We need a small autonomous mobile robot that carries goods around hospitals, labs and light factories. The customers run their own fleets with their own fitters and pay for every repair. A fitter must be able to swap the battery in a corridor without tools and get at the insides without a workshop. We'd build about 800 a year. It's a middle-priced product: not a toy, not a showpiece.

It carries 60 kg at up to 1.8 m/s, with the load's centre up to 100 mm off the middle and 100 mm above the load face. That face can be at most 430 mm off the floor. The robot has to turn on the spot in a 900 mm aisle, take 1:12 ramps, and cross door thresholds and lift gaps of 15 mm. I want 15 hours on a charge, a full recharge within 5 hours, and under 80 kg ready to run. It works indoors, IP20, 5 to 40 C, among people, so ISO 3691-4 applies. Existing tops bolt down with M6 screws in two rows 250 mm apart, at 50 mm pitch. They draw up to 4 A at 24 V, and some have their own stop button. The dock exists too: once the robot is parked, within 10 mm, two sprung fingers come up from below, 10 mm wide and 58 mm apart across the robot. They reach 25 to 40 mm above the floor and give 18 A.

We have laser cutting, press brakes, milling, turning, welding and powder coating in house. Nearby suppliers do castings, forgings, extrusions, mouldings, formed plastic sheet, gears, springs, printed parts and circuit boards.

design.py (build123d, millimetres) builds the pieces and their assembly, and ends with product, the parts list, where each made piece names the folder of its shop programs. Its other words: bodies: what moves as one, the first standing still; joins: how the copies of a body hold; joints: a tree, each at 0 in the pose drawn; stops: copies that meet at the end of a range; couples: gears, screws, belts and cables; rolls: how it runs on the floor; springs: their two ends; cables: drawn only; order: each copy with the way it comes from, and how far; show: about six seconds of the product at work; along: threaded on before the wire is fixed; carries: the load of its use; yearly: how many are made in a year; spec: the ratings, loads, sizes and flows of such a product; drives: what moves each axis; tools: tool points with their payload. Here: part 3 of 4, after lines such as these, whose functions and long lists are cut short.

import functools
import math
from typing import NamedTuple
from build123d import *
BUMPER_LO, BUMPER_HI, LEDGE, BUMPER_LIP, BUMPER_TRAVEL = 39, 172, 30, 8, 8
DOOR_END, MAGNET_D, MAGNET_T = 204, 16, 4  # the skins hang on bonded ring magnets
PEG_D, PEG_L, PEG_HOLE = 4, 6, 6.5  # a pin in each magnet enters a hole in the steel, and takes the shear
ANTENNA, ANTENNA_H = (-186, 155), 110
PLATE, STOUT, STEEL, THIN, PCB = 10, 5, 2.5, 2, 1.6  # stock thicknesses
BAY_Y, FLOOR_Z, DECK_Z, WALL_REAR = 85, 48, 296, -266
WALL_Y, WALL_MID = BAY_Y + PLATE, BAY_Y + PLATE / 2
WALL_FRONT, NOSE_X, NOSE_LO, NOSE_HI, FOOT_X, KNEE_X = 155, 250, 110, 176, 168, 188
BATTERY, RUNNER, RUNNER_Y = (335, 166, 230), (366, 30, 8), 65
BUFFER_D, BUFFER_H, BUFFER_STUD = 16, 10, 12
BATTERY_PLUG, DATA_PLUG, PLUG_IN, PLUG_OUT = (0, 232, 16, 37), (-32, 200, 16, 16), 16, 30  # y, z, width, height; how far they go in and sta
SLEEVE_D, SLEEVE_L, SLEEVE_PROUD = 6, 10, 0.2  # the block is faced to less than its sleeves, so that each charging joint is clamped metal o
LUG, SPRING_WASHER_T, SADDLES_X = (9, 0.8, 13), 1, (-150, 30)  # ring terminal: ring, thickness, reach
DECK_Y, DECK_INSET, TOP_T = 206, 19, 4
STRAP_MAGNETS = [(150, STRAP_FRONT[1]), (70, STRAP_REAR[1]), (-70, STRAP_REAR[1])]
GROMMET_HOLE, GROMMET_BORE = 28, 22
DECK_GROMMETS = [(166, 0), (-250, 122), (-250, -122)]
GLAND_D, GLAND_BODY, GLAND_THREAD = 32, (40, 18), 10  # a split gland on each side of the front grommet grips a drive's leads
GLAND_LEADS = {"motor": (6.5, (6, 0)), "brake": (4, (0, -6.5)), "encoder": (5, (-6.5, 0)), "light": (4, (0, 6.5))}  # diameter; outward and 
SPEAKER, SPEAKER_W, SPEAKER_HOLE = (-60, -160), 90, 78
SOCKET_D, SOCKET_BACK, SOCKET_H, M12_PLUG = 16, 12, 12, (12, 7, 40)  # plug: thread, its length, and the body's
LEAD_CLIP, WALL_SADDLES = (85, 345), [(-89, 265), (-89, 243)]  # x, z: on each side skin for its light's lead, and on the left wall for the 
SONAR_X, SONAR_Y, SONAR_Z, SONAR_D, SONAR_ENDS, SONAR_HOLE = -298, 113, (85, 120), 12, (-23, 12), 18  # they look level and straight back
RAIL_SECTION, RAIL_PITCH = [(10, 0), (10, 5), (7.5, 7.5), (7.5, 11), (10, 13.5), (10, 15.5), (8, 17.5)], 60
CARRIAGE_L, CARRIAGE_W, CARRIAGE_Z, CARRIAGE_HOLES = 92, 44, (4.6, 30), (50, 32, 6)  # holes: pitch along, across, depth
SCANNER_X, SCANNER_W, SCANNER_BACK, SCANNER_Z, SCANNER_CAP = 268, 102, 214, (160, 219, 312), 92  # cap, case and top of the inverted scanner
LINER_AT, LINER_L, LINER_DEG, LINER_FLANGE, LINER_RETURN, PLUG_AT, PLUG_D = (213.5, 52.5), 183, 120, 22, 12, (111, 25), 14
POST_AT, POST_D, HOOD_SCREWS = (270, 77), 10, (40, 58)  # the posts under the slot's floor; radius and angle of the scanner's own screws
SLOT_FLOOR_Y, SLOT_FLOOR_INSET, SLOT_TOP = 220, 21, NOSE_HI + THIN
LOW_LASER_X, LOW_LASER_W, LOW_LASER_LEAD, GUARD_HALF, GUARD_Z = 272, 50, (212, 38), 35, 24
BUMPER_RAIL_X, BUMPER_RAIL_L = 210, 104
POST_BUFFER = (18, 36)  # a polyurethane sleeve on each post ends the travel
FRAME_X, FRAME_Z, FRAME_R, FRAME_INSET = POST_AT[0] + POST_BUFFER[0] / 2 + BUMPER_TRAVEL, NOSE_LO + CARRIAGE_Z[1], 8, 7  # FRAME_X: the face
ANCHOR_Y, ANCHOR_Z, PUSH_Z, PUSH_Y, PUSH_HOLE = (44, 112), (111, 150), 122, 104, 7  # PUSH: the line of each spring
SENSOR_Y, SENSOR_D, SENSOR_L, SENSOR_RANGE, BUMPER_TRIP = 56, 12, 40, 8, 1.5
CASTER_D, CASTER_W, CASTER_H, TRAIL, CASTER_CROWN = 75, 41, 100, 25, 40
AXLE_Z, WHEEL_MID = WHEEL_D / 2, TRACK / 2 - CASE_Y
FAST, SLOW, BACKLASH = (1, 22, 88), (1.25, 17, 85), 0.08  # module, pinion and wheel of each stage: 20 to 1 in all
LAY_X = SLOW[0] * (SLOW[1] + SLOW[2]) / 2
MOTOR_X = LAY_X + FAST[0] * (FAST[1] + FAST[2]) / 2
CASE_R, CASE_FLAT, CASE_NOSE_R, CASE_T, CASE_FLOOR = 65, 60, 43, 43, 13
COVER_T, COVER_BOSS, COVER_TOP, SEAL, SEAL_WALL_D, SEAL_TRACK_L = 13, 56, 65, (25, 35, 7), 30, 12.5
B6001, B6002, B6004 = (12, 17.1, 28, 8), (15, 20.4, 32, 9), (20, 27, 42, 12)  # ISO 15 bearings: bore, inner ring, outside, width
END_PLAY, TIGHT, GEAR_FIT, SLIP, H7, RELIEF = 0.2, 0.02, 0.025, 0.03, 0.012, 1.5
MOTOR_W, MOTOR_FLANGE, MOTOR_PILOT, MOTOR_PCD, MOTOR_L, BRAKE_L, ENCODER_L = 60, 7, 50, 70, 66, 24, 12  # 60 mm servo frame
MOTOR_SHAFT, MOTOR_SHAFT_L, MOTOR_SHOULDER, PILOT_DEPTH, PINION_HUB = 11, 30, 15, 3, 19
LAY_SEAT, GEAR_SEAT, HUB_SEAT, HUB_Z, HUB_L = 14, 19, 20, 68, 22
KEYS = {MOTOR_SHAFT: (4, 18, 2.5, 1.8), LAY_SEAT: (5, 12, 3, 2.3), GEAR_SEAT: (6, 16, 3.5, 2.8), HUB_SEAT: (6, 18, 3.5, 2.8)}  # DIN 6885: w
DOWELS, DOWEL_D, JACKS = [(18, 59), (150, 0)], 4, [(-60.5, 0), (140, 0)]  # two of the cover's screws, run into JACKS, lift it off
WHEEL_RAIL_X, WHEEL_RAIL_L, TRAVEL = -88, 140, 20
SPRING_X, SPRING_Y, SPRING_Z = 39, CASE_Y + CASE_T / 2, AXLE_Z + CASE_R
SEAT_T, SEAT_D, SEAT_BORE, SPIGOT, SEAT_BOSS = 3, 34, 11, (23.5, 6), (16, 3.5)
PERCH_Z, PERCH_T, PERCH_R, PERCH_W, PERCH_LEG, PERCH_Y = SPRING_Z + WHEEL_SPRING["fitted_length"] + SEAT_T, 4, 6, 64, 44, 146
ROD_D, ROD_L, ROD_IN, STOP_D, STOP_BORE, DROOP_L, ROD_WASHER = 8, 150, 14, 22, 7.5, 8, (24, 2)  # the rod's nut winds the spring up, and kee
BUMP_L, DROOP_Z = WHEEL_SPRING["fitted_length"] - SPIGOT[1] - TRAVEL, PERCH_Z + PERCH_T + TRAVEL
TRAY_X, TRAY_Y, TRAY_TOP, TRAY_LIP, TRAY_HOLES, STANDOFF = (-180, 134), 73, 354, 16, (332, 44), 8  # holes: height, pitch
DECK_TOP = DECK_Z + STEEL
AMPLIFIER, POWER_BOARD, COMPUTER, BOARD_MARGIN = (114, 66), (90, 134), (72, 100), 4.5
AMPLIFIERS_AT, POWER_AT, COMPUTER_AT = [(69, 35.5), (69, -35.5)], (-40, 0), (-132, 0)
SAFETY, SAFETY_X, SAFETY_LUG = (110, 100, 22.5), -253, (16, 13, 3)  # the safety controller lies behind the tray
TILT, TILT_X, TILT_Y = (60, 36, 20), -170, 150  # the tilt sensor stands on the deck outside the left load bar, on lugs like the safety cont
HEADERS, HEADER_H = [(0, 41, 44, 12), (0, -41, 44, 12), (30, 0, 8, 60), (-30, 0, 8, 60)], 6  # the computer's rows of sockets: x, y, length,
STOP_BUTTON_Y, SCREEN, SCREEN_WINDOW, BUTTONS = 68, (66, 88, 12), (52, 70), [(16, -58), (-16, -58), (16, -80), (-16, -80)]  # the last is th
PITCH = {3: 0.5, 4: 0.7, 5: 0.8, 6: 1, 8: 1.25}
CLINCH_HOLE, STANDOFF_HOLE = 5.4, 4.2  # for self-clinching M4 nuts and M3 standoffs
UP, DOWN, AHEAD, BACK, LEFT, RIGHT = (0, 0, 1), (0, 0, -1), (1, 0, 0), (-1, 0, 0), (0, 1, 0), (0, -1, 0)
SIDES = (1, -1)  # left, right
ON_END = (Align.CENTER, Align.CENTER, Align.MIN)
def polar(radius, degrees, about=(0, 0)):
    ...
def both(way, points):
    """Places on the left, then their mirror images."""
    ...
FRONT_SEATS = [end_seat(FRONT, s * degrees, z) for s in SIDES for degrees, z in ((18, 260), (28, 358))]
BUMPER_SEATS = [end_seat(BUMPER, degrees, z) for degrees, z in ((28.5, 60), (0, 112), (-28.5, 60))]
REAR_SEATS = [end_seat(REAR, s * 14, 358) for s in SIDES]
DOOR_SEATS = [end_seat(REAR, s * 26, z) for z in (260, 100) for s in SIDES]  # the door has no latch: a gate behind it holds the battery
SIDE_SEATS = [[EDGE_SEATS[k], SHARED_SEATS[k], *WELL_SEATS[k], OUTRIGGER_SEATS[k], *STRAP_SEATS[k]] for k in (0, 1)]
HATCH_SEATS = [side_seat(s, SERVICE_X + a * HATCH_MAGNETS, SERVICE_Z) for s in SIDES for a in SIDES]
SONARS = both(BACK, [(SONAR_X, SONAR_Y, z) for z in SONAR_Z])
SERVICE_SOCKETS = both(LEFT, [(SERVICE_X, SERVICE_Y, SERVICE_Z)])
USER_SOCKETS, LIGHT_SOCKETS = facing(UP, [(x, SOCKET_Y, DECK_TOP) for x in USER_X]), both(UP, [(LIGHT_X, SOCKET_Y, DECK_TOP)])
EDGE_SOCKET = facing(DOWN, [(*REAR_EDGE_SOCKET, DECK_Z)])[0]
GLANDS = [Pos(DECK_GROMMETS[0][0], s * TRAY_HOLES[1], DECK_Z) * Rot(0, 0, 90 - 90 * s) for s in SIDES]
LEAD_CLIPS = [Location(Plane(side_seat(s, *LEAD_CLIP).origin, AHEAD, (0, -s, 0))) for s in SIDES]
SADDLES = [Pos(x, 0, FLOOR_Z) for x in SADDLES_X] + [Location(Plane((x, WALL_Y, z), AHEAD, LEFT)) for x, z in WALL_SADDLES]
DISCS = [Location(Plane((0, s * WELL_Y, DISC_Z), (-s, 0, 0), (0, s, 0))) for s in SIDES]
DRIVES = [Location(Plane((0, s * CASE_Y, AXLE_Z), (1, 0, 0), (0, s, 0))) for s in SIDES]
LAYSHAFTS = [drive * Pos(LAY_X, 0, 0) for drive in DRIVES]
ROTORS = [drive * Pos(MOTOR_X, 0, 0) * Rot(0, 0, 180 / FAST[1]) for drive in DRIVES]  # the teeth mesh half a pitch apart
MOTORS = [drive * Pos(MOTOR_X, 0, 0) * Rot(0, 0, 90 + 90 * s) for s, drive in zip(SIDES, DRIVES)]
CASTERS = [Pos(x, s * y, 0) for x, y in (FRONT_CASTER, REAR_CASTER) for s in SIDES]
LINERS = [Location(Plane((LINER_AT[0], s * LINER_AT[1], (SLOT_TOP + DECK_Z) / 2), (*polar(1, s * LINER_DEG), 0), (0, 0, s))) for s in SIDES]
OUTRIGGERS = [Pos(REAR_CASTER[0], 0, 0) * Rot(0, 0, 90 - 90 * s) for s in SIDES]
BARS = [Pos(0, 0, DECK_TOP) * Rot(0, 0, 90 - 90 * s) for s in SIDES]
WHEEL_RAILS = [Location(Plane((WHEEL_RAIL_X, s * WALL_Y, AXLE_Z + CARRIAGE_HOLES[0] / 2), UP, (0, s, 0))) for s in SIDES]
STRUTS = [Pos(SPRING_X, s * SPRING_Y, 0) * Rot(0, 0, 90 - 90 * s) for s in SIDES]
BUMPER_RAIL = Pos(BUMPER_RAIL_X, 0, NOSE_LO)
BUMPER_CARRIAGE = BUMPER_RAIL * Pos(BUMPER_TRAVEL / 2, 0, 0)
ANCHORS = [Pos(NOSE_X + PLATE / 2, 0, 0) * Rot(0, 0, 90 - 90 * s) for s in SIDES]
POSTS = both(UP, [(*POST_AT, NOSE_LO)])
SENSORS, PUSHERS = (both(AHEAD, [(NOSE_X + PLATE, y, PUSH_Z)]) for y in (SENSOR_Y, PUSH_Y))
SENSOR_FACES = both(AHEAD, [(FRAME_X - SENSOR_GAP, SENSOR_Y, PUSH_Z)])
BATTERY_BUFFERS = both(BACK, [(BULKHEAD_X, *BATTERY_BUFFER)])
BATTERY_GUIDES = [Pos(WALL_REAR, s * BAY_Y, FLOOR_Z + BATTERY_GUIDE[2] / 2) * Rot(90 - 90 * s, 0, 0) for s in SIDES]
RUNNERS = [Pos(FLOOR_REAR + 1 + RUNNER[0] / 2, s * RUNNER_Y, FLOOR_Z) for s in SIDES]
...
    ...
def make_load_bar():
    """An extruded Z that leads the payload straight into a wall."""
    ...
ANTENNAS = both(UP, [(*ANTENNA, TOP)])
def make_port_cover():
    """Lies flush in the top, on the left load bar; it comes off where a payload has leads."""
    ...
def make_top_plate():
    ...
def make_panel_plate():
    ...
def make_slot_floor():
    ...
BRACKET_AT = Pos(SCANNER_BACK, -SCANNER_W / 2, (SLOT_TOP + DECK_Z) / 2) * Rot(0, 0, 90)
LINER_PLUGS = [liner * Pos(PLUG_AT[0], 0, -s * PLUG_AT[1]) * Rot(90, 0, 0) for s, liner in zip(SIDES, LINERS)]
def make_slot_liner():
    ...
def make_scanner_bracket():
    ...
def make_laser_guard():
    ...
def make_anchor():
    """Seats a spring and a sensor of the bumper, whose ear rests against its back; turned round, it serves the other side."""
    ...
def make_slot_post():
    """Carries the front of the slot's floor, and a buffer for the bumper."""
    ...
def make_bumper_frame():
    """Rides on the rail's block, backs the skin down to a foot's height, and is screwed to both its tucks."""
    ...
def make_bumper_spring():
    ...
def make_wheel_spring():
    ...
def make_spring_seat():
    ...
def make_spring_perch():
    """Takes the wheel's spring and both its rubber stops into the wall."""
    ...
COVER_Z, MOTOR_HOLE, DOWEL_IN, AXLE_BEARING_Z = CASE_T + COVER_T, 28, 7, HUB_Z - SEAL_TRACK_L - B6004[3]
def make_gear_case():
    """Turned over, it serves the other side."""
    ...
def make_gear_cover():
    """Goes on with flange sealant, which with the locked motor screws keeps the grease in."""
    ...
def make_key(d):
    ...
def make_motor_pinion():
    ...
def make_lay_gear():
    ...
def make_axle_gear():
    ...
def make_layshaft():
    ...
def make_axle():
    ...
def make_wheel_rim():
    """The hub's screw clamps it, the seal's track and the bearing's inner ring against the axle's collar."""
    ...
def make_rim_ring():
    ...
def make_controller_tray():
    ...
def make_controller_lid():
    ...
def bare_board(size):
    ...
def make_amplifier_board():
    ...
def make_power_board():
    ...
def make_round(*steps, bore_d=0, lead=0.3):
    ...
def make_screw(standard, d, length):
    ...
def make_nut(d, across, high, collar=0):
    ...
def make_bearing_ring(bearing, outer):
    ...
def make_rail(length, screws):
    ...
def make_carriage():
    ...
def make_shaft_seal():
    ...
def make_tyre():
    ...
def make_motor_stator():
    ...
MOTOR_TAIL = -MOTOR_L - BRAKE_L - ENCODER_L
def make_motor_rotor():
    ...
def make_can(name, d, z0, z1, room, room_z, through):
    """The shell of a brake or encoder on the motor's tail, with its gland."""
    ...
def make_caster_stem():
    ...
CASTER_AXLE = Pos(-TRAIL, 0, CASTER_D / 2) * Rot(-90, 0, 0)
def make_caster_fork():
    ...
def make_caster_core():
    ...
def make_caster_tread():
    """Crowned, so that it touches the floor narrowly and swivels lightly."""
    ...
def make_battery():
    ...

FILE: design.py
def make_battery_plug(width, high):
    with BuildPart() as plug:
        with Locations((PLUG_IN / 2, 0, 0)):
            Box(PLUG_IN, width - 2 + TIGHT, high - 2 + TIGHT)
        with Locations((-PLUG_OUT / 2, 0, 0)):
            Box(PLUG_OUT, width, high)
    return plug.part


def make_ring_terminal():
    ring, t, reach = LUG
    with BuildPart() as terminal:
        with BuildSketch():
            Circle(ring / 2)
            Rectangle(reach, 4, align=(Align.MIN, Align.CENTER))
            Circle(4.3 / 2, mode=Mode.SUBTRACT)
        extrude(amount=t)
        with Locations(Pos(reach, 0, 3.6) * Rot(0, -90, 0)):
            Cylinder(3.3, reach / 2, align=ON_END)
    return terminal.part


def make_cable_saddle(width, high):
    with BuildPart() as saddle:
        Box(10, 20, high + 0.7, align=ON_END)
        Box(10, width, high, align=ON_END, mode=Mode.SUBTRACT)
    return saddle.part


def make_gland():
    """Its halves close round leads that have their plugs on."""
    d, length = GLAND_BODY
    with BuildPart() as gland:
        turned(on_axis(stepped([(d, -length, 0), (GLAND_D, 0, GLAND_THREAD)], 1)))
        for lead_d, (outward, forward) in GLAND_LEADS.values():
            bore([Pos(forward, outward)], lead_d + 0.1, GLAND_THREAD, -length)
    return gland.part


def make_scanner_case():
    _, z0, z1 = SCANNER_Z
    with BuildPart() as case:
        with BuildSketch(Plane.XY.offset(z0)):
            window(SCANNER_BACK, SCANNER_X + SCANNER_W / 2, -SCANNER_W / 2, SCANNER_W / 2, 4, Mode.ADD)
            with Locations((SCANNER_X, 0)):
                Rectangle(SCANNER_W, SCANNER_W, align=(Align.MIN, Align.CENTER), mode=Mode.SUBTRACT)
                Circle(SCANNER_W / 2)
        extrude(amount=z1 - z0)
        fillet(case.edges().group_by(Axis.Z)[-1], 3)
        bore(SCANNER_SCREWS.places, SCANNER_SCREWS.size, 0, -SCANNER_SCREWS.grip - SCANNER_SCREWS.depth)
    return case.part


def make_scanner_window():
    cap, top, _ = SCANNER_Z
    with BuildPart() as hood:
        turned(on_axis([(SCANNER_CAP - 6, cap), (SCANNER_CAP, cap + 3), (SCANNER_CAP, SLOT_TOP + 0.5), (100, SLOT_TOP + 0.5), (100, SLOT_TOP + 3), (72, top - 7), (72, top - 3), (88, top - 3), (88, top)]))
    return hood.part


def make_low_laser():
    with BuildPart() as laser:
        with BuildSketch(Plane.XY.offset(66)):
            with Locations((LOW_LASER_X, 0)):
                RectangleRounded(LOW_LASER_W, LOW_LASER_W, 8)
        extrude(amount=CASTER_H - 66)
        with Locations((LOW_LASER_X, 0, 42)):
            Cone(18, 21, 24, align=ON_END)
        bore(LOW_LASER_SCREWS.places, LOW_LASER_SCREWS.size, 0, -LOW_LASER_SCREWS.grip - LOW_LASER_SCREWS.depth)
    return laser.part


def make_antenna():
    with BuildPart() as antenna:
        turned(on_axis([(7, -12), (8, -11.5), (8, 0), (12, 0), (12, 9), (10, 9), (10, 12), (10.5, 12), (10.5, 22), (9, 23), (9, 25), (10, 26), (10, 48), (7.5, 72), (7, ANTENNA_H)]))
        fillet(antenna.edges().group_by(Axis.Z)[-1], 3)
    return antenna.part


def make_speaker():
    with BuildPart() as speaker:
        with BuildSketch():
            RectangleRounded(SPEAKER_W, SPEAKER_W, 8)
        extrude(amount=3)
        turned(on_axis([(SPEAKER_HOLE, 3), (46, 22), (60, 22), (60, 38)]))
        turned(on_axis([(SPEAKER_HOLE - 6, 0), (20, 18)]), Mode.SUBTRACT)
        clear(SPEAKER_SCREWS.within(Pos(*SPEAKER, DECK_TOP)))
    return speaker.part


def make_computer():
    with BuildPart() as computer:
        add(bare_board(COMPUTER))
        with Locations((0, 0, PCB)):
            Box(48, 64, 5, align=ON_END)
            with GridLocations(6, 0, 8, 1):
                Box(2, 64, 16, align=ON_END)
        for x, y, length, width in HEADERS:
            with Locations((x, y, PCB)):
                Box(length, width, HEADER_H, align=ON_END)
    return computer.part


def make_safety_controller():
    with BuildPart() as controller:
        Box(*SAFETY, align=ON_END)
        Box(SAFETY_LUG[0], SAFETY[1] + 2 * SAFETY_LUG[1], SAFETY_LUG[2], align=ON_END)
        clear(SAFETY_SCREWS)
    return controller.part


def make_tilt_sensor():
    with BuildPart() as sensor:
        Box(*TILT, align=ON_END)
        Box(SAFETY_LUG[0], TILT[1] + 2 * SAFETY_LUG[1], SAFETY_LUG[2], align=ON_END)
        clear(TILT_SCREWS)
    return sensor.part


def make_socket():
    """An M12 panel socket, IEC 61076-2."""
    with BuildPart() as body:
        turned(on_axis(stepped([(SOCKET_D, -SOCKET_BACK, 0), (20, 0, 4), (15, 4, SOCKET_H)])))
        bore([Pos()], M12_PLUG[0], SOCKET_H, 4)
    return body.part


def make_m12_plug():
    d, thread_l, length = M12_PLUG
    return make_round((d, -thread_l, 0), (15, 0, 12), (14, 12, length))


def make_screen():
    with BuildPart() as screen:
        with Locations((0, 0, -THIN - SCREEN[2])):
            Box(*SCREEN, align=ON_END)
        bore(SCREEN_SCREWS.within(PANEL_AT).places, SCREEN_SCREWS.size, 0, -SCREEN_SCREWS.grip - SCREEN_SCREWS.depth)
    return screen.part


def make_liner_plug():
    with BuildPart() as plug:
        turned(on_axis([(PLUG_D, -9), (PLUG_D, 0), (21, 0), (20, 1.5), (15, 1.5), (14, 0.8), (11, 0.8), (10, 2.5)]))
        with Locations((0, 0, 2.5)):
            Box(1.5, 12, 3, mode=Mode.SUBTRACT)
    return plug.part

def make_grommet(t):
    return make_round((GROMMET_HOLE + 3, -t / 2 - 2, -t / 2), (GROMMET_HOLE, -t / 2, t / 2), (GROMMET_HOLE + 6, t / 2, t / 2 + 2), bore_d=GROMMET_BORE)


# ---------------------------------------------------------------- Assembly
# Each sheet that has clinch nuts, and where they stand
CLINCH_NUTS = [(sheet, place) for sheet, t, sets in (
    ("Floor-1", STEEL, FLOOR_NUTS), ("Bulkhead-1", STEEL, [BULKHEAD_SCREWS]), ("Deck-1", STEEL, DECK_NUTS),
    *((sheet, THIN, [s._replace(places=s.places[2 * k:2 * k + 2]) for s in (FOOT_SCREWS, HEAD_SCREWS)]) for k, sheet in enumerate(("Slot liner-1", "Slot liner-2", "Scanner bracket-1"))),
    ("Controller tray-1", THIN, [LID_SCREWS])) for screws in sets for place in behind(screws, t)]


def fitted(screws):
    return [place * make_screw(*screws[:3]) for place in screws.places]


def placed(places, part):
    return [place * part for place in places]


if __name__ == "__main__":
    on = lambda frames, *offsets: [frame * offset for frame in frames for offset in offsets]
    flip = Rot(180, 0, 0)
    # Bearings in the order: left inner, left outer, right inner, right outer
    lay_bearings = on(DRIVES, Pos(LAY_X, 0, CASE_FLOOR - B6001[3]), Pos(LAY_X, 0, CASE_T))
    case_bearings, cover_bearings = on(DRIVES, Pos(0, 0, CASE_FLOOR - B6002[3])), on(DRIVES, Pos(0, 0, AXLE_BEARING_Z))
    brake_z, encoder_z = -MOTOR_L - BRAKE_L, MOTOR_TAIL + 6
    studs = [Pos(place.position) for place in behind(CONTACT_SCREWS.at(CONTACTS), 0)]
    hangers = [seat.location for seat in FRONT_SEATS + BUMPER_SEATS + REAR_SEATS + DOOR_SEATS + SIDE_SEATS[0] + SIDE_SEATS[1] + HATCH_SEATS]
    hood_screws = both(DOWN, [(*polar(HOOD_SCREWS[0], a, (SCANNER_X, 0)), SCANNER_Z[1] - 3) for a in (HOOD_SCREWS[1], 180 - HOOD_SCREWS[1])])
    buttons = on([PANEL_AT], *[Pos(x, y) for x, y in BUTTONS])
    stop_button = PANEL_AT * Pos(0, STOP_BUTTON_Y)
    assembly = Compound(children=[
        make_floor(),  # Floor-1
        *placed([Pos(), Pos(0, -2 * WALL_MID)], make_wall()),  # Wall
        *fitted(FLOOR_SCREWS),  # Floor screw
        *placed(RUNNERS, make_runner()),  # Battery runner
        *fitted(RUNNER_SCREWS.at(RUNNERS)),  # Runner screw, thread lock
        *placed(BATTERY_GUIDES, make_battery_guide()),  # Battery guide
        *fitted(GUIDE_SCREWS),  # Guide screw
        BLOCK_AT * make_contact_block(),  # Contact block-1
        *fitted(BLOCK_SCREWS.at([BLOCK_AT])),  # Block screw, thread lock
        *placed(CONTACTS, make_charge_contact()),  # Charge contact
        *fitted(CONTACT_SCREWS.at(CONTACTS)),  # Contact screw, thread lock
        *placed(on(studs, Pos(0, 0, -SLEEVE_L)), make_round((SLEEVE_D, 0, SLEEVE_L), bore_d=4.3, lead=0.1)),  # Contact sleeve
        *placed(studs[1::2], make_ring_terminal()),  # Ring terminal
        *placed(studs[::2], make_round((LUG[0], 0, LUG[1]), bore_d=4.3, lead=0.05)),  # Contact washer
        *placed(on(studs, Pos(0, 0, LUG[1])), make_round((LUG[0], 0, SPRING_WASHER_T), bore_d=4.3, lead=0.05)),  # Contact spring washer
        *placed(on(studs, Pos(0, 0, LUG[1] + SPRING_WASHER_T)), make_nut(4, 7, 3.2)),  # Contact nut
        *placed(SADDLES, make_cable_saddle(11.4, 5.2)),  # Cable saddle
        make_bulkhead(),  # Bulkhead-1
        *fitted(BULKHEAD_SCREWS),  # Bulkhead screw
        *placed(BATTERY_BUFFERS, make_round((5, -BUFFER_STUD, 0), (BUFFER_D, 0, BUFFER_H))),  # Rubber buffer
        *placed(on(BATTERY_BUFFERS, flip * Pos(0, 0, STEEL)), make_nut(5, 8, 4.7, 1.5)),  # Lock nut
        make_shelf(),  # Caster shelf-1
        *fitted(SHELF_SCREWS),  # Shelf screw, thread lock
        make_low_laser(),  # Low laser-1
        *fitted(LOW_LASER_SCREWS),  # Low laser screw
        make_laser_guard(),  # Laser guard-1
        *fitted(GUARD_SCREWS),  # Guard screw
        *placed(OUTRIGGERS, make_outrigger()),  # Outrigger
        *fitted(OUTRIGGER_SCREWS),  # Outrigger screw, thread lock
        *placed(WHEEL_RAILS, make_rail(WHEEL_RAIL_L, WHEEL_RAIL_SCREWS)),  # Wheel rail
        *placed(WHEEL_RAILS, make_carriage()),  # Wheel carriage
        *fitted(WHEEL_RAIL_SCREWS.at(WHEEL_RAILS)),  # Wheel rail screw, thread lock
        *fitted(TAIL_SCREWS),  # Tail screw, thread lock
        make_left_wheel_guard(),  # Left wheel guard-1
        make_right_wheel_guard(),  # Right wheel guard-1
        *fitted(STRAP_SCREWS),  # Wheel guard screw
        *placed(CASTERS, make_caster_stem()),  # Caster stem
        *placed(CASTERS, make_caster_fork()),  # Caster fork
        *placed(on(CASTERS, CASTER_AXLE), make_caster_core()),  # Caster wheel
        *placed(on(CASTERS, CASTER_AXLE), make_caster_tread()),  # Caster tread
        *placed(on(CASTERS[:2], Pos(0, 0, NOSE_LO)) + on(CASTERS[2:], Pos(0, 0, CASTER_H + STOUT)), make_nut(12, 18, 10.8, 3.6)),  # Caster nut
        *placed(DRIVES, make_gear_case()),  # Gear case
        *placed(DRIVES, make_gear_cover()),  # Gear cover
        *fitted(COVER_SCREWS.at(DRIVES)),  # Cover screw, thread lock
        *placed(on(DRIVES, *[Pos(x, y, CASE_T - DOWEL_IN) for x, y in DOWELS]), make_round((DOWEL_D, 0, 12))),  # Cover dowel
        *placed(case_bearings, make_bearing_ring(B6002, True)),  # Inner axle bearing outer ring
        *placed(case_bearings, make_bearing_ring(B6002, False)),  # Inner axle bearing inner ring
        *placed(cover_bearings, make_bearing_ring(B6004, True)),  # Outer axle bearing outer ring
        *placed(cover_bearings, make_bearing_ring(B6004, False)),  # Outer axle bearing inner ring
        *placed(lay_bearings, make_bearing_ring(B6001, True)),  # Layshaft bearing outer ring
        *placed(lay_bearings, make_bearing_ring(B6001, False)),  # Layshaft bearing inner ring
        *placed(on(DRIVES, Pos(0, 0, COVER_TOP - SEAL[2])), make_shaft_seal()),  # Shaft seal
        *placed(DRIVES, make_round((SEAL[0], HUB_Z - SEAL_TRACK_L, HUB_Z), bore_d=HUB_SEAT)),  # Seal track
        *placed(DRIVES, make_axle()),  # Axle
        *placed(DRIVES, make_axle_gear()),  # Axle gear
        *placed(DRIVES, make_key(GEAR_SEAT)),  # Axle gear key
        *placed(DRIVES, make_key(HUB_SEAT)),  # Wheel key
        *placed(LAYSHAFTS, make_layshaft()),  # Layshaft
        *placed(LAYSHAFTS, make_lay_gear()),  # Lay gear
        *placed(LAYSHAFTS, make_key(LAY_SEAT)),  # Lay gear key
        *placed(ROTORS, make_motor_pinion()),  # Motor pinion
        *placed(ROTORS, make_key(MOTOR_SHAFT)),  # Pinion key
        *placed(MOTORS, make_motor_stator()),  # Motor stator
        *placed(ROTORS, make_motor_rotor()),  # Motor rotor
        *placed(MOTORS, make_can("brake", 56, brake_z, -MOTOR_L, 48, (-MOTOR_L - 2, -MOTOR_L - 6), True)),  # Brake coil
        *placed(ROTORS, make_round((46, -MOTOR_L - 5.8, -MOTOR_L - 2.2), bore_d=MOTOR_SHAFT)),  # Brake disc
        *placed(MOTORS, make_can("encoder", 40, MOTOR_TAIL, brake_z, 34, (encoder_z - 1.5, encoder_z + 3), False)),  # Encoder head
        *placed(ROTORS, make_round((30, encoder_z, encoder_z + 1.5), bore_d=MOTOR_SHAFT)),  # Encoder disc
        *fitted(MOTOR_SCREWS.at(DRIVES)),  # Motor screw, thread lock
        *placed(DRIVES, make_wheel_rim()),  # Wheel rim
        *placed(DRIVES, make_tyre()),  # Tyre
        *placed(DRIVES, make_rim_ring()),  # Rim ring
        *fitted(RING_SCREWS.at(DRIVES)),  # Rim screw, thread lock
        *placed(on(DRIVES, Pos(0, 0, HUB_Z + HUB_L)), make_round((HUB_WASHER[0], 0, HUB_WASHER[1]), bore_d=9)),  # Hub washer
        *fitted(HUB_SCREW.at(DRIVES)),  # Hub screw, thread lock
        *fitted(RODS),  # Spring rod, thread lock
        *placed(STRUTS, make_round((STOP_D, SPRING_Z, SPRING_Z + BUMP_L), bore_d=STOP_BORE, lead=1)),  # Bump stop
        *placed(on(STRUTS, Pos(0, 0, SPRING_Z)), make_wheel_spring()),  # Wheel spring
        *placed(on(STRUTS, Pos(0, 0, PERCH_Z) * flip), make_spring_seat()),  # Spring seat
        *placed(STRUTS, make_spring_perch()),  # Spring perch
        *fitted(PERCH_SCREWS),  # Perch screw, thread lock
        *placed(STRUTS, make_round((STOP_D + 2, DROOP_Z, DROOP_Z + DROOP_L), bore_d=STOP_BORE)),  # Droop stop
        *placed(on(STRUTS, Pos(0, 0, DROOP_Z + DROOP_L)), make_round((ROD_WASHER[0], 0, ROD_WASHER[1]), bore_d=8.4)),  # Rod washer
        *placed(on(STRUTS, Pos(0, 0, DROOP_Z + DROOP_L + ROD_WASHER[1])), make_nut(ROD_D, 13, 6.8, 2.4)),  # Rod nut
        BUMPER_RAIL * make_rail(BUMPER_RAIL_L, BUMPER_RAIL_SCREWS),  # Bumper rail-1
        BUMPER_CARRIAGE * make_carriage(),  # Bumper carriage-1
        *fitted(BUMPER_RAIL_SCREWS.at([BUMPER_RAIL])),  # Bumper rail screw, thread lock
        *placed(ANCHORS, make_anchor()),  # Bumper anchor
        *fitted(ANCHOR_SCREWS),  # Anchor screw
        *placed(SENSOR_FACES, make_round((SENSOR_D, -SENSOR_L, 0))),  # Bumper sensor
        *placed(SENSORS, make_nut(SENSOR_D, 18, 6)),  # Sensor nut
        *placed(PUSHERS, make_bumper_spring()),  # Bumper spring
        *fitted(PUSH_SCREWS),  # Bumper spring screw, thread lock
        make_bumper_frame(),  # Bumper frame-1
        *fitted(FRAME_SCREWS),  # Bumper frame screw, thread lock
        *fitted(TUCK_SCREWS),  # Bumper skin screw
        *placed(POSTS, make_slot_post()),  # Slot post
        *placed(POSTS, make_round((POST_BUFFER[0], 0, POST_BUFFER[1]), bore_d=POST_D - 0.5)),  # Bumper buffer
        *fitted(POST_SCREWS),  # Post screw, thread lock
        make_slot_floor(),  # Slot floor-1
        *fitted(SLOT_SCREWS),  # Slot floor screw
        *placed(LINERS, make_slot_liner()),  # Slot liner
        *placed(LINER_PLUGS, make_liner_plug()),  # Liner plug
        *placed(on(LINER_PLUGS, flip * Pos(0, 0, THIN)), make_nut(PLUG_D, 19, 5)),  # Plug nut
        BRACKET_AT * make_scanner_bracket(),  # Scanner bracket-1
        *fitted(FOOT_SCREWS),  # Liner foot screw
        *fitted(HEAD_SCREWS),  # Liner head screw
        make_scanner_case(),  # Safety scanner-1
        Pos(SCANNER_X, 0, 0) * make_scanner_window(),  # Scanner window-1
        *placed(hood_screws, make_round((5, 0, 2), lead=0.6)),  # Window screw head
        *fitted(SCANNER_SCREWS),  # Scanner screw
        *placed(SONARS, make_round((SONAR_D, *SONAR_ENDS))),  # Sonar
        *placed(SONARS + on(SONARS, flip * Pos(0, 0, STEEL)), make_nut(SONAR_D, 18, 6)),  # Sonar nut
        make_deck(),  # Deck-1
        *fitted(DECK_SCREWS),  # Deck screw
        *placed([Pos(x, y, DECK_Z + STEEL / 2) for x, y in DECK_GROMMETS], make_grommet(STEEL)),  # Deck grommet
        *placed(GLANDS, make_gland()),  # Cable gland
        *placed(on(GLANDS, Pos(0, 0, STEEL)), make_nut(GLAND_D, 38, 5)),  # Gland nut
        Pos(*SPEAKER, DECK_TOP) * make_speaker(),  # Speaker-1
        *fitted(SPEAKER_SCREWS),  # Speaker screw
        SAFETY_AT * make_safety_controller(),  # Safety controller-1
        *fitted(SAFETY_SCREWS.at([SAFETY_AT])),  # Safety controller screw
        TILT_AT * make_tilt_sensor(),  # Tilt sensor-1
        *fitted(TILT_SCREWS.at([TILT_AT])),  # Tilt sensor screw
        SERVICE_SOCKETS[0] * make_socket(),  # Service network socket-1
        SERVICE_SOCKETS[1] * make_socket(),  # Joystick socket-1
        USER_SOCKETS[0] * make_socket(),  # Payload power socket-1
        USER_SOCKETS[1] * make_socket(),  # Payload stop socket-1
        USER_SOCKETS[2] * make_socket(),  # Payload signal socket-1
        USER_SOCKETS[3] * make_socket(),  # Payload network socket-1
        *placed(LIGHT_SOCKETS, make_socket()),  # Light socket
        EDGE_SOCKET * make_socket(),  # Rear edge socket-1
        *placed(on(SERVICE_SOCKETS + USER_SOCKETS + LIGHT_SOCKETS + [EDGE_SOCKET], flip * Pos(0, 0, STEEL)), make_nut(SOCKET_D, 19, 3)),  # Socket nut
        USER_SOCKETS[1] * Pos(0, 0, SOCKET_H) * make_m12_plug(),  # Bridging plug-1
        *placed(on(LIGHT_SOCKETS, Pos(0, 0, SOCKET_H)), make_m12_plug()),  # Light plug
        EDGE_SOCKET * Pos(0, 0, SOCKET_H) * make_m12_plug(),  # Rear edge plug-1
        *placed(BARS, make_load_bar()),  # Load bar
        *fitted(BAR_SCREWS),  # Load bar screw
        make_controller_tray(),  # Controller tray-1
        *fitted(TRAY_SCREWS),  # Tray screw
        *placed(TRAY_GROMMETS, make_grommet(THIN)),  # Tray grommet
        *placed([Pos(x, y, DECK_TOP) for x, y in BOARD_POSTS], make_round((STANDOFF_HOLE, 0, STANDOFF), bore_d=3, lead=0.05)),  # Standoff
        *placed([place for _, place in CLINCH_NUTS], make_round((CLINCH_HOLE, -0.9, 0), (7.9, 0, 2), bore_d=4, lead=0.05)),  # Clinch nut
        *placed([Pos(x, y, BOARD_Z) for x, y in AMPLIFIERS_AT], make_amplifier_board()),  # Amplifier board
        Pos(*POWER_AT, BOARD_Z) * make_power_board(),  # Power board-1
        Pos(*COMPUTER_AT, BOARD_Z) * make_computer(),  # Computer-1
        *fitted(BOARD_SCREWS),  # Board screw
        make_controller_lid(),  # Controller lid-1
        *fitted(LID_SCREWS),  # Lid screw
        make_top_plate(),  # Top plate-1
        *fitted(TOP_SCREWS),  # Top screw
        make_port_cover(),  # Port cover-1
        *fitted(PORT_SCREWS),  # Port cover screw
        *placed(ANTENNAS, make_antenna()),  # Antenna
        *placed(on(ANTENNAS, flip * Pos(0, 0, TOP_T)), make_nut(8, 13, 4)),  # Antenna nut
        PANEL_AT * make_panel_plate(),  # Panel plate-1
        *fitted(PANEL_SCREWS),  # Panel screw
        PANEL_AT * make_screen(),  # Screen-1
        *fitted(SCREEN_SCREWS),  # Screen screw
        stop_button * make_round((20, -30, -12), (22, -12, 0), (29, 0, 8), (18, 8, 12), (38, 12, 22), lead=1),  # Stop button-1
        stop_button * flip * Pos(0, 0, THIN) * make_round((28, 0, 5), bore_d=22),  # Stop button nut-1
        *placed(buttons[:3], make_round((14, -24, -12), (16, -12, 0), (18, 0, 2), (13, 2, 3.5))),  # Panel button
        buttons[3] * make_round((14, -28, -12), (16, -12, 0), (18, 0, 3), (11, 3, 5)),  # Key switch-1
        *placed(on(buttons, flip * Pos(0, 0, THIN)), make_round((20, 0, 4), bore_d=16)),  # Button nut
        Pos(WALL_REAR, 0, FLOOR_Z + RUNNER[2]) * make_battery(),  # Battery-1
        Pos(WALL_REAR, *BATTERY_PLUG[:2]) * make_battery_plug(*BATTERY_PLUG[2:]),  # Battery plug-1
        Pos(WALL_REAR, *DATA_PLUG[:2]) * make_battery_plug(*DATA_PLUG[2:]),  # Battery data plug-1
        make_battery_gate(),  # Battery gate-1
        *fitted(GATE_SCREWS),  # Gate thumb screw
        make_front_skin(),  # Front skin-1
        make_bumper_skin(),  # Bumper skin-1
        make_rear_skin(),  # Rear skin-1
        make_battery_door(),  # Battery door-1
        make_rear_edge(),  # Rear edge-1
        make_left_skin(),  # Left skin-1
        make_right_skin(),  # Right skin-1
        make_left_hatch(),  # Left hatch-1
        make_right_hatch(),  # Right hatch-1
        *placed(on(hangers, Pos(0, 0, -MAGNET_T)), make_round((MAGNET_D, 0, MAGNET_T), bore_d=PEG_D + 0.1, lead=0.15)),  # Skin magnet
        *placed(on(hangers, Pos(0, 0, -PEG_L)), make_round((PEG_D, 0, PEG_L))),  # Locating pin
        *placed(DISCS, make_light_board()),  # Light board
        *placed(DISCS, make_light_disc()),  # Light disc
        *fitted(DISC_SCREWS.at(DISCS)),  # Disc screw
        *placed(LEAD_CLIPS, make_cable_saddle(4.2, 4.2)),  # Lead clip
    ])


# ---------------------------------------------------------------- The product
def of(name, *numbers):
    return [f"{name}-{n}" for n in numbers]


def share(name, k, count=1):
    """The copies of the k-th of several like units, which has count of them."""
    return of(name, *range(k * count + 1, (k + 1) * count + 1))


def xyz(thing):
    return [round(c, 4) + 0 for c in thing]


def made(name, material, finish=None):
    return {name: {"folder": name.lower().replace(" ", "_"), "material": material, **({"finish": finish} if finish else {})}}


def bought(name, what, finish, material, grams, threads=(), **more):
    return {name: {"bought": what, "finish": finish, "material": material, "grams": grams, **({"threads": list(threads)} if threads else {}), **more}}


def thread(male, d, pitch, z0, z1):
    return {"male": male, "d": d, "pitch": pitch, "from": [0, 0, z0], "to": [0, 0, z1]}


def sockets(screws):
    return [{"male": False, "d": screws.size, "pitch": PITCH[screws.size], "from": xyz((p * Pos(0, 0, -screws.grip)).position),
             "to": xyz((p * Pos(0, 0, -screws.grip - screws.depth)).position)} for p in screws.places]


def put(names, way, travel):
    return {"put": [names] if isinstance(names, str) else names, "from": xyz(way), "travel": travel}


def drive_in(name, screws, first=1):
    """One step for each way that these screws come from."""
    ways = {}
    for n, place in enumerate(screws.places, first):
        ways.setdefault(tuple(xyz(Plane(place).z_dir)), []).append(f"{name}-{n}")
    return [put(names, way, screws.length + 2) for way, names in ways.items()]


def unit(name, steps, way, travel):
    return [{"group": name, "steps": steps}, put("@" + name, way, travel)]


def start(*names):
    return {"put": list(names)}


SCREW_SETS = {
    "Floor screw": FLOOR_SCREWS, "Runner screw, thread lock": RUNNER_SCREWS, "Guide screw": GUIDE_SCREWS, "Block screw, thread lock": BLOCK_SCREWS, "Contact screw, thread lock": CONTACT_SCREWS,
    "Bulkhead screw": BULKHEAD_SCREWS, "Shelf screw, thread lock": SHELF_SCREWS, "Low laser screw": LOW_LASER_SCREWS, "Guard screw": GUARD_SCREWS, "Outrigger screw, thread lock": OUTRIGGER_SCREWS,
    "Wheel rail screw, thread lock": WHEEL_RAIL_SCREWS, "Tail screw, thread lock": TAIL_SCREWS, "Perch screw, thread lock": PERCH_SCREWS, "Wheel guard screw": STRAP_SCREWS,
    "Cover screw, thread lock": COVER_SCREWS, "Motor screw, thread lock": MOTOR_SCREWS, "Rim screw, thread lock": RING_SCREWS, "Hub screw, thread lock": HUB_SCREW,
    "Bumper rail screw, thread lock": BUMPER_RAIL_SCREWS, "Anchor screw": ANCHOR_SCREWS, "Bumper frame screw, thread lock": FRAME_SCREWS, "Bumper spring screw, thread lock": PUSH_SCREWS,
    "Bumper skin screw": TUCK_SCREWS, "Post screw, thread lock": POST_SCREWS, "Slot floor screw": SLOT_SCREWS, "Liner foot screw": FOOT_SCREWS, "Liner head screw": HEAD_SCREWS,
    "Scanner screw": SCANNER_SCREWS, "Deck screw": DECK_SCREWS, "Speaker screw": SPEAKER_SCREWS, "Safety controller screw": SAFETY_SCREWS, "Tilt sensor screw": TILT_SCREWS, "Load bar screw": BAR_SCREWS, "Tray screw": TRAY_SCREWS,
    "Board screw": BOARD_SCREWS, "Lid screw": LID_SCREWS, "Top screw": TOP_SCREWS, "Port cover screw": PORT_SCREWS, "Panel screw": PANEL_SCREWS, "Screen screw": SCREEN_SCREWS, "Disc screw": DISC_SCREWS}
ALU, SHEET_ALU, SHEET_STEEL, GEAR_STEEL = "aluminium 6061-T6", "aluminium 5052-H32", "steel DC01", "case-hardening steel 16MnCr5"
FRAME_STEEL = "structural steel S355"
WHITE, GREY, BLACK, ZINC = "#f4f5f6 paint", "#aebfcb paint", "#1c1c1e paint", "zinc steel"
MOTOR = "brushless servo motor 24 V 200 W, 0.64 N m at 3000 rpm, 3600 rpm at most, 60 mm frame, shaft 11 x 30 with 4 mm key, with Hall sensors, 1.3 N m spring-applied brake, 1024-line encoder and highly flexible leads in glands"
CASTER = "swivel castor 75 x 41, M12 stem, ball race, crowned conductive TPR tread, 90 kg"
SCANNER = "safety laser scanner 24 V 8 W, class 1, PL d, 270 degrees, 15 m, with switched fields"
WHEEL_GUIDE, BUMPER_GUIDE = (f"linear guide: profile rail HGR20T x {length} with ball block HGH20HA, greased" for length in (WHEEL_RAIL_L, BUMPER_RAIL_L))
SOCKETS = {"Service network": "X-coded, Ethernet", "Joystick": "8 poles", "Payload power": "T-coded, 24 V 4 A and 12 V 1 A", "Payload stop": "8 poles, for two normally closed loops and two safe outputs",
           "Payload signal": "12 poles, CAN and digital lines", "Payload network": "X-coded, Ethernet", "Light": "B-coded, 5 V 2 A and data", "Rear edge": "4 poles"}
SOCKET_THREADS = [thread(True, SOCKET_D, 1.5, 0, -SOCKET_BACK), thread(False, M12_PLUG[0], 1, SOCKET_H, 4)]

CARRIAGE_THREADS = [{"male": False, "d": 5, "pitch": PITCH[5], "from": [x, y, CARRIAGE_Z[1]], "to": [x, y, CARRIAGE_Z[1] - CARRIAGE_HOLES[2]]} for x, y in CARRIAGE_SPOTS]
PIECES = {
    **made("Front skin", "PC", WHITE), **made("Bumper skin", "PC", WHITE), **made("Battery door", "PC", WHITE), **made("Rear skin", "PC", GREY),
    **made("Left skin", "PC", GREY), **made("Right skin", "PC", GREY), **made("Left hatch", "PC", GREY), **made("Right hatch", "PC", GREY),
    **made("Light disc", "PC", "#eef0fa plastic"), **made("Light board", "FR4"), **made("Amplifier board", "FR4"), **made("Power board", "FR4"),
    **{k: v for name in ("Wall", "Caster shelf", "Bumper anchor", "Gear case", "Gear cover", "Wheel rim", "Rim ring", "Spring seat") for k, v in made(name, ALU, "aluminium").items()},
    **{k: v for name in ("Floor", "Bulkhead", "Laser guard") for k, v in made(name, SHEET_STEEL, ZINC).items()},
    **{k: v for name in ("Slot liner", "Scanner bracket", "Panel plate") for k, v in made(name, SHEET_STEEL, BLACK).items()},
    **{k: v for name in ("Axle gear", "Layshaft", "Lay gear", "Motor pinion") for k, v in made(name, GEAR_STEEL, "steel").items()},
    **{k: v for name in ("Deck", "Battery gate", "Bumper frame", "Outrigger", "Spring perch", "Left wheel guard", "Right wheel guard") for k, v in made(name, FRAME_STEEL, ZINC).items()},
    **made("Slot floor", FRAME_STEEL, BLACK), **made("Axle", "alloy steel 42CrMo4", "steel"), **made("Slot post", "stainless steel 303"),
    **made("Load bar", "aluminium 6063-T6", "aluminium"), **made("Top plate", SHEET_ALU, "#8f969c paint"), **made("Port cover", SHEET_ALU, "#8f969c paint"),
    **made("Controller tray", SHEET_ALU, "aluminium"), **made("Controller lid", SHEET_ALU, "aluminium"),
    **made("Battery runner", "acetal (POM)", "white plastic"), **made("Battery guide", "acetal (POM)", "white plastic"),
    **made("Contact block", "acetal (POM)", "black plastic"), **made("Charge contact", "copper", "nickel"),
    **made("Wheel spring", "spring steel", ZINC), **made("Bumper spring", "stainless steel 304"),
    **{name: {"bought": f"{s.standard} {'' if s.standard == 'TAPPING' else 'M'}{s.size}x{s.length}"} for name, s in SCREW_SETS.items()},
    **{f"{name} bearing {ring} ring": {"bought": f"BEARING {size}"} for name, size in (("Inner axle", 6002), ("Outer axle", 6004), ("Layshaft", 6001)) for ring in ("inner", "outer")},
    "Contact nut": {"bought": "ISO4032 M4"}, "Caster nut": {"bought": "ISO7040 M12"}, "Sensor nut": {"bought": "ISO4035 M12x1"}, "Antenna nut": {"bought": "ISO4035 M8x1"},
    "Lock nut": {"bought": "ISO7040 M5"}, "Rod nut": {"bought": "ISO7040 M8"}, "Sonar nut": {"bought": "ISO4035 M12x1"}, "Contact washer": {"bought": "ISO7089 M4"},
    "Cover dowel": {"bought": "ISO2338 4x12"}, "Standoff": {"bought": "STANDOFF M3x8"}, "Clinch nut": {"bought": "CLINCH M4"}, "Locating pin": {"bought": f"ISO2338 {PEG_D}x{PEG_L}"},
    **bought("Skin magnet", "neodymium ring magnet N42, 16 x 4.1 x 4", "nickel", "steel", 5.6),
    **bought("Gate thumb screw", "knurled thumb screw DIN 464 M5x12", ZINC, "steel", 11, [thread(True, 5, 0.8, 0, -12)]),
    **bought("Hub washer", "extra large washer ISO 7094 M8", ZINC, "steel", 13), **bought("Rod washer", "large washer ISO 7093 M8", ZINC, "steel", 6),
    **{k: v for name, d in (("Pinion key", MOTOR_SHAFT), ("Lay gear key", LAY_SEAT), ("Axle gear key", GEAR_SEAT), ("Wheel key", HUB_SEAT))
       for k, v in bought(name, "parallel key DIN 6885 A {0}x{0}x{1}".format(*KEYS[d]), "steel", "steel", round(KEYS[d][0] ** 2 * KEYS[d][1] / 135, 1)).items()},
    **bought("Spring rod, thread lock", f"stud DIN 976 M{ROD_D}x{ROD_L} 8.8", ZINC, "steel", 48, [thread(True, ROD_D, PITCH[ROD_D], 0, -ROD_L)]),
    **bought("Bump stop", "polyurethane spring bar 22 x 7.5 x 50, 90 Shore A", "#b5651d rubber", "TPU", 20), **bought("Droop stop", "rubber ring 24 x 7.5 x 8", "black rubber", "rubber NR", 4),
    **bought("Wheel rail", WHEEL_GUIDE, "steel", "steel", 310, sockets(WHEEL_RAIL_SCREWS)), **bought("Wheel carriage", WHEEL_GUIDE, "steel", "steel", 390, CARRIAGE_THREADS),
    **bought("Bumper rail", BUMPER_GUIDE, "steel", "steel", 230, sockets(BUMPER_RAIL_SCREWS)), **bought("Bumper carriage", BUMPER_GUIDE, "steel", "steel", 390, CARRIAGE_THREADS),
    **bought("Rubber buffer", "rubber buffer 16 x 10 with M5 x 12 stud", "black rubber", "rubber NR", 6, [thread(True, 5, 0.8, 0, -BUFFER_STUD)]),
    **bought("Seal track", "hardened and ground inner ring IR 20 x 25 x 12.5", "steel", "steel", 16),
    **bought("Shaft seal", "radial shaft seal DIN 3760 A 25 x 35 x 7", "black rubber", "rubber NBR", 8),
    **bought("Tyre", "foam-filled tyre 200 x 50, grey, non-marking", "#8d959b rubber", "rubber", 750),
    **bought("Caster stem", CASTER, ZINC, "steel", 130, [thread(True, 12, 1.75, CASTER_H, CASTER_H + 26)]), **bought("Caster fork", CASTER, ZINC, "steel", 220),
    **bought("Caster wheel", CASTER, "#303236 plastic", "PP", 85), **bought("Caster tread", CASTER, "#85878a rubber", "TPE", 70),
    **bought("Motor stator", MOTOR, "#2a2a2c paint", "aluminium", 660), **bought("Motor rotor", MOTOR, "steel", "steel", 360),
    **bought("Brake coil", MOTOR, "blackened steel", "steel", 320), **bought("Brake disc", MOTOR, "steel", "steel", 35),
    **bought("Encoder head", MOTOR, "black plastic", "PC", 20), **bought("Encoder disc", MOTOR, "steel", "steel", 5),
    **bought("Battery", "LiFePO4 battery 25.6 V 72 Ah, with protection board, soft-starting switched output, thermistor and 60 A fuse", "#2b2d30 plastic", "ABS", 19000),
    **bought("Battery plug", "keyed two-pole battery plug 50 A", "red plastic", "PC", 40), **bought("Battery data plug", "keyed 5-pole data plug", "black plastic", "PC", 8),
    **bought("Contact sleeve", f"brass spacer {SLEEVE_D} x 4.3 x {SLEEVE_L}", "nickel", "brass", 1.2), **bought("Ring terminal", "crimped ring terminal M4, 4 mm2", "nickel", "copper", 2),
    **bought("Contact spring washer", "conical spring washer DIN 6796 M4, pressed flat", "blackened steel", "spring steel", 0.4),
    **bought("Cable saddle", "self-adhesive cable grip for two 5 mm leads", "black plastic", "PA6", 1), **bought("Lead clip", "self-adhesive cable grip for a 4 mm lead", "black plastic", "PA6", 1),
    **bought("Cable gland", "split cable gland M32x1.5, with an insert for leads of 6.5, 5, 4 and 4 mm", "black plastic", "PA6", 28, [thread(True, GLAND_D, 1.5, 0, GLAND_THREAD)]),
    **bought("Gland nut", "split lock nut M32x1.5", "black plastic", "PA6", 3, [thread(False, GLAND_D, 1.5, 0, 5)]),
    **bought("Bumper buffer", "polyurethane spring bar 18 x 9.5 x 36, 80 Shore A", "#b5651d rubber", "TPU", 8),
    **bought("Safety scanner", SCANNER, "#e6cf1c paint", "aluminium", 1050, sockets(SCANNER_SCREWS)), **bought("Scanner window", SCANNER, "#141218 plastic", "PC", 150),
    **bought("Window screw head", SCANNER, "stainless steel", "stainless steel", 0.3),
    **bought("Safety controller", "safety controller 24 V 5 W, PL d, with 20 safe inputs, 12 safe outputs of 1 A, two-axis speed monitoring and CAN", "#e6cf1c plastic", "PC", 240),
    **bought("Tilt sensor", "tilt sensor 24 V 1 W, PL d, two axes, with gyroscope and two safe outputs", "black plastic", "PC", 90),
    **bought("Rear edge", "pressure-sensitive safety edge, PL d, four-wire, self-adhesive rubber profile 24 x 22 x 500, trips within 5 mm", "black rubber", "rubber EPDM", 220),
    **{k: v for name, kind in SOCKETS.items() for k, v in bought(f"{name} socket", f"M12 panel socket, {kind}", "nickel", "brass", 18, SOCKET_THREADS).items()},
    **{k: v for name, kind in (("Bridging", "8 poles, which closes both stop loops while the payload has no button"), ("Light", "B-coded, moulded onto its lead"), ("Rear edge", "4 poles, moulded onto its lead"))
       for k, v in bought(f"{name} plug", f"straight M12 plug, {kind}", "black plastic", "PA6", 14, [thread(True, M12_PLUG[0], 1, 0, -M12_PLUG[1])]).items()},
    **bought("Socket nut", "lock nut M16x1.5", "nickel", "brass", 3, [thread(False, SOCKET_D, 1.5, 0, 3)]),
    **bought("Low laser", "laser scanner 5 V 2.5 W, USB, class 1, 4 m", "#1d1d20 plastic", "PC", 150, sockets(LOW_LASER_SCREWS)),
    **bought("Sonar", "ultrasonic sensor 40 kHz 12 V, M12 barrel, 2 m", "black plastic", "brass", 15, [thread(True, SONAR_D, 1, *SONAR_ENDS)]),
    **bought("Bumper sensor", f"inductive proximity switch M12, quasi-flush, 24 V, normally closed, {SENSOR_RANGE} mm", "nickel", "brass", 22, [thread(True, SENSOR_D, 1, 0, -SENSOR_L)]),
    **bought("Antenna", "whip antenna 2.4 and 5 GHz, stud mount", "black plastic", "TPE", 18, [thread(True, 8, 1, 0, -12)]),
    **bought("Speaker", "loudspeaker 3.5 inch, 8 ohm, 20 W", "#26262a paint", "steel", 330),
    **bought("Computer", "Pico-ITX computer 12 V 10 W with heat sink, gyroscope, CAN, two LAN, USB, digital lines, audio amplifier and wireless LAN", "#2f5d3a plastic", "FR4", 170),
    **bought("Screen", "3.5 inch colour display module 5 V 1 W", "#10161f plastic", "PC", 75, sockets(SCREEN_SCREWS.within(PANEL_AT))),
    **bought("Stop button", "emergency stop button 22 mm, latching, 2 normally closed contacts 24 V 3 A", "red plastic", "PA6", 45, [thread(True, 22, 1, 0, -12)]),
    **bought("Stop button nut", "ring nut M22x1", "black plastic", "PA6", 2, [thread(False, 22, 1, 0, 5)]),
    **bought("Panel button", "push button 16 mm, 2 contacts 24 V 1 A", "stainless steel", "stainless steel", 12, [thread(True, 16, 1, 0, -12)]),
    **bought("Key switch", "key switch 16 mm, 24 V 1 A", "chrome", "zinc", 20, [thread(True, 16, 1, 0, -12)]),
    **bought("Button nut", "ring nut M16x1", "nickel", "brass", 4, [thread(False, 16, 1, 0, 4)]),
    **bought("Liner plug", "slotted screw plug M14x1", "black plastic", "PA6", 1.5, [thread(True, PLUG_D, 1, 0, -9)]),
    **bought("Plug nut", "lock nut M14x1", "black plastic", "PA6", 1, [thread(False, PLUG_D, 1, 0, 5)]),
    **bought("Deck grommet", "rubber grommet 28 x 22 for 2.5 mm sheet", "black rubber", "rubber EPDM", 3),
    **bought("Tray grommet", "rubber grommet 28 x 22 for 2 mm sheet", "black rubber", "rubber EPDM", 3),
}

# Each skin, its magnets' seats, and the steel that each magnet holds on to
HANGINGS = [("Front skin-1", FRONT_SEATS, ["Deck-1"] * 4), ("Bumper skin-1", BUMPER_SEATS, ["Bumper frame-1"] * 3), ("Rear skin-1", REAR_SEATS, ["Deck-1"] * 2),
            ("Battery door-1", DOOR_SEATS, ["Deck-1", "Deck-1", "Floor-1", "Floor-1"]),
            *((f"{hand} skin-1", SIDE_SEATS[k], ["Deck-1"] * 4 + [f"Outrigger-{k + 1}"] + [f"{hand} wheel guard-1"] * len(STRAP_MAGNETS)) for k, hand in enumerate(("Left", "Right"))),
            ("Left hatch-1", HATCH_SEATS[:2], ["Deck-1"] * 2), ("Right hatch-1", HATCH_SEATS[2:], ["Deck-1"] * 2)]
MAGNETS = [(f"Skin magnet-{n}", f"Locating pin-{n}", *row) for n, row in enumerate(((skin, seat, steel) for skin, seats, steels in HANGINGS for seat, steel in zip(seats, steels)), 1)]
HANDS, CORNERS = ("left", "right"), ("front left", "front right", "rear left", "rear right")
BODIES, JOINTS, COUPLES, STOPS_AT, SPRINGS = {"chassis": ["Floor-1"]}, [], [], [], []
JOINS = [*(join for magnet, pin, skin, _, steel in MAGNETS for join in ([magnet, skin, "glue"], [pin, magnet, "glue"], [magnet, steel, "magnet"])),
         *([post, "Controller tray-1", "press"] for post in share("Standoff", 0, len(BOARD_POSTS))),
         *([f"Clinch nut-{n}", sheet, "press"] for n, (sheet, _) in enumerate(CLINCH_NUTS, 1)),
         *([grommet, "Deck-1", "snap"] for grommet in share("Deck grommet", 0, len(DECK_GROMMETS))),
         *([grommet, "Controller tray-1", "snap"] for grommet in share("Tray grommet", 0, len(TRAY_GROMMETS))),
         *([saddle, base, "glue"] for saddle, base in zip(share("Cable saddle", 0, len(SADDLES)), ["Floor-1"] * len(SADDLES_X) + ["Wall-1"] * len(WALL_SADDLES))),
         *([plug, "Battery-1", "press"] for plug in ("Battery plug-1", "Battery data plug-1")),
         ["Rear edge-1", "Battery door-1", "glue"]]
for k, (s, hand) in enumerate(zip(SIDES, HANDS)):
    one = lambda name: f"{name}-{k + 1}"
    lay_inner, lay_outer = share("Layshaft bearing inner ring", k, 2), share("Layshaft bearing outer ring", k, 2)
    BODIES[f"{hand} drive"] = [*map(one, ("Gear case", "Gear cover", "Inner axle bearing outer ring", "Outer axle bearing outer ring", "Shaft seal", "Motor stator", "Brake coil", "Encoder head",
                                          "Wheel carriage", "Spring rod, thread lock", "Bump stop", "Droop stop", "Rod washer", "Rod nut")), *lay_outer,
                               *share("Cover screw, thread lock", k, 8), *share("Cover dowel", k, 2), *share("Motor screw, thread lock", k, 4), *share("Tail screw, thread lock", k, 4)]
    BODIES[f"{hand} wheel"] = [*map(one, ("Axle", "Axle gear", "Axle gear key", "Wheel key", "Inner axle bearing inner ring", "Outer axle bearing inner ring", "Seal track", "Wheel rim", "Tyre",
                                          "Rim ring", "Hub washer", "Hub screw, thread lock")), *share("Rim screw, thread lock", k, 6)]
    BODIES[f"{hand} layshaft"] = [*map(one, ("Layshaft", "Lay gear", "Lay gear key")), *lay_inner]
    BODIES[f"{hand} rotor"] = [*map(one, ("Motor rotor", "Motor pinion", "Pinion key", "Brake disc", "Encoder disc"))]
    JOINS += [[one(a), one(b), "press"] for a, b in (("Axle gear", "Axle"), ("Lay gear", "Layshaft"), ("Shaft seal", "Gear cover"),
                                                     ("Inner axle bearing inner ring", "Axle"), ("Outer axle bearing inner ring", "Axle"))]
    JOINS += [*([ring, one("Layshaft"), "press"] for ring in lay_inner), *([dowel, one("Gear case"), "press"] for dowel in share("Cover dowel", k, 2)),
              [one("Motor pinion"), one("Motor rotor"), "glue"],  # the keyed pinion has retaining compound
              [one("Lead clip"), f"{hand.title()} skin-1", "glue"], [one("Bumper buffer"), one("Slot post"), "press"],
              *([one(stop), one("Spring rod, thread lock"), "press"] for stop in ("Bump stop", "Droop stop")),
              [one("Tyre"), one("Wheel rim"), "press"]]  # the tyre is stretched on and then clamped by its ring
    JOINTS += [{"name": f"{hand} suspension", "type": "slide", "on": "chassis", "moves": f"{hand} drive", "at": xyz((WHEEL_RAILS[k] * Pos(0, 0, RAIL_SECTION[3][1])).position), "axis": UP, "range": [-TRAVEL, TRAVEL]},
               *({"name": f"{hand} {part}", "type": "hinge", "on": f"{hand} drive", "moves": f"{hand} {part}", "at": [x, s * SPRING_Y, AXLE_Z], "axis": LEFT}
                 for part, x in (("wheel", 0), ("layshaft", LAY_X), ("rotor", MOTOR_X)))]
    COUPLES += [{"follows": f"{hand} layshaft", "drive": f"{hand} wheel", "ratio": -SLOW[2] / SLOW[1], "between": [one("Layshaft"), one("Axle gear")]},
                {"follows": f"{hand} rotor", "drive": f"{hand} layshaft", "ratio": -FAST[2] / FAST[1], "between": [one("Motor pinion"), one("Lay gear")]}]
    STOPS_AT += [{"joint": f"{hand} suspension", "at": TRAVEL, "between": [one("Bump stop"), one("Spring seat")]},
                 {"joint": f"{hand} suspension", "at": -TRAVEL, "between": [one("Droop stop"), one("Spring perch")]}]
    SPRINGS += [{"copy": one("Wheel spring"), "from": [f"{hand} drive", [SPRING_X, s * SPRING_Y, SPRING_Z]], "to": ["chassis", [SPRING_X, s * SPRING_Y, PERCH_Z - SEAT_T]]},
                {"copy": one("Bumper spring"), "from": ["chassis", [NOSE_X + PLATE, s * PUSH_Y, PUSH_Z]], "to": ["bumper", [FRAME_X, s * PUSH_Y, PUSH_Z]]}]
for n, (corner, place) in enumerate(zip(CORNERS, CASTERS), 1):
    BODIES[f"{corner} fork"], BODIES[f"{corner} caster"] = [f"Caster fork-{n}"], [f"Caster wheel-{n}", f"Caster tread-{n}"]
    JOINTS += [{"name": f"{corner} swivel", "type": "hinge", "on": "chassis", "moves": f"{corner} fork", "at": xyz((place * Pos(0, 0, 84)).position), "axis": UP},
               {"name": f"{corner} caster", "type": "hinge", "on": f"{corner} fork", "moves": f"{corner} caster", "at": xyz((place * CASTER_AXLE).position), "axis": LEFT}]
BODIES["bumper"] = ["Bumper frame-1", "Bumper skin-1", "Bumper carriage-1", *share("Bumper frame screw, thread lock", 0, 4), *of("Bumper spring screw, thread lock", 1, 2), *share("Bumper skin screw", 0, 4),
                    *(part for magnet, pin, skin, _, _ in MAGNETS if skin == "Bumper skin-1" for part in (magnet, pin))]
JOINTS += [{"name": "bumper", "type": "slide", "on": "chassis", "moves": "bumper", "at": xyz((BUMPER_CARRIAGE * Pos(0, 0, RAIL_SECTION[3][1])).position), "axis": BACK, "range": [0, BUMPER_TRAVEL]}]
STOPS_AT += [{"joint": "bumper", "at": 0, "between": ["Bumper frame-1", "Bumper anchor-1"]}, {"joint": "bumper", "at": BUMPER_TRAVEL, "between": ["Bumper frame-1", "Bumper buffer-1"]}]
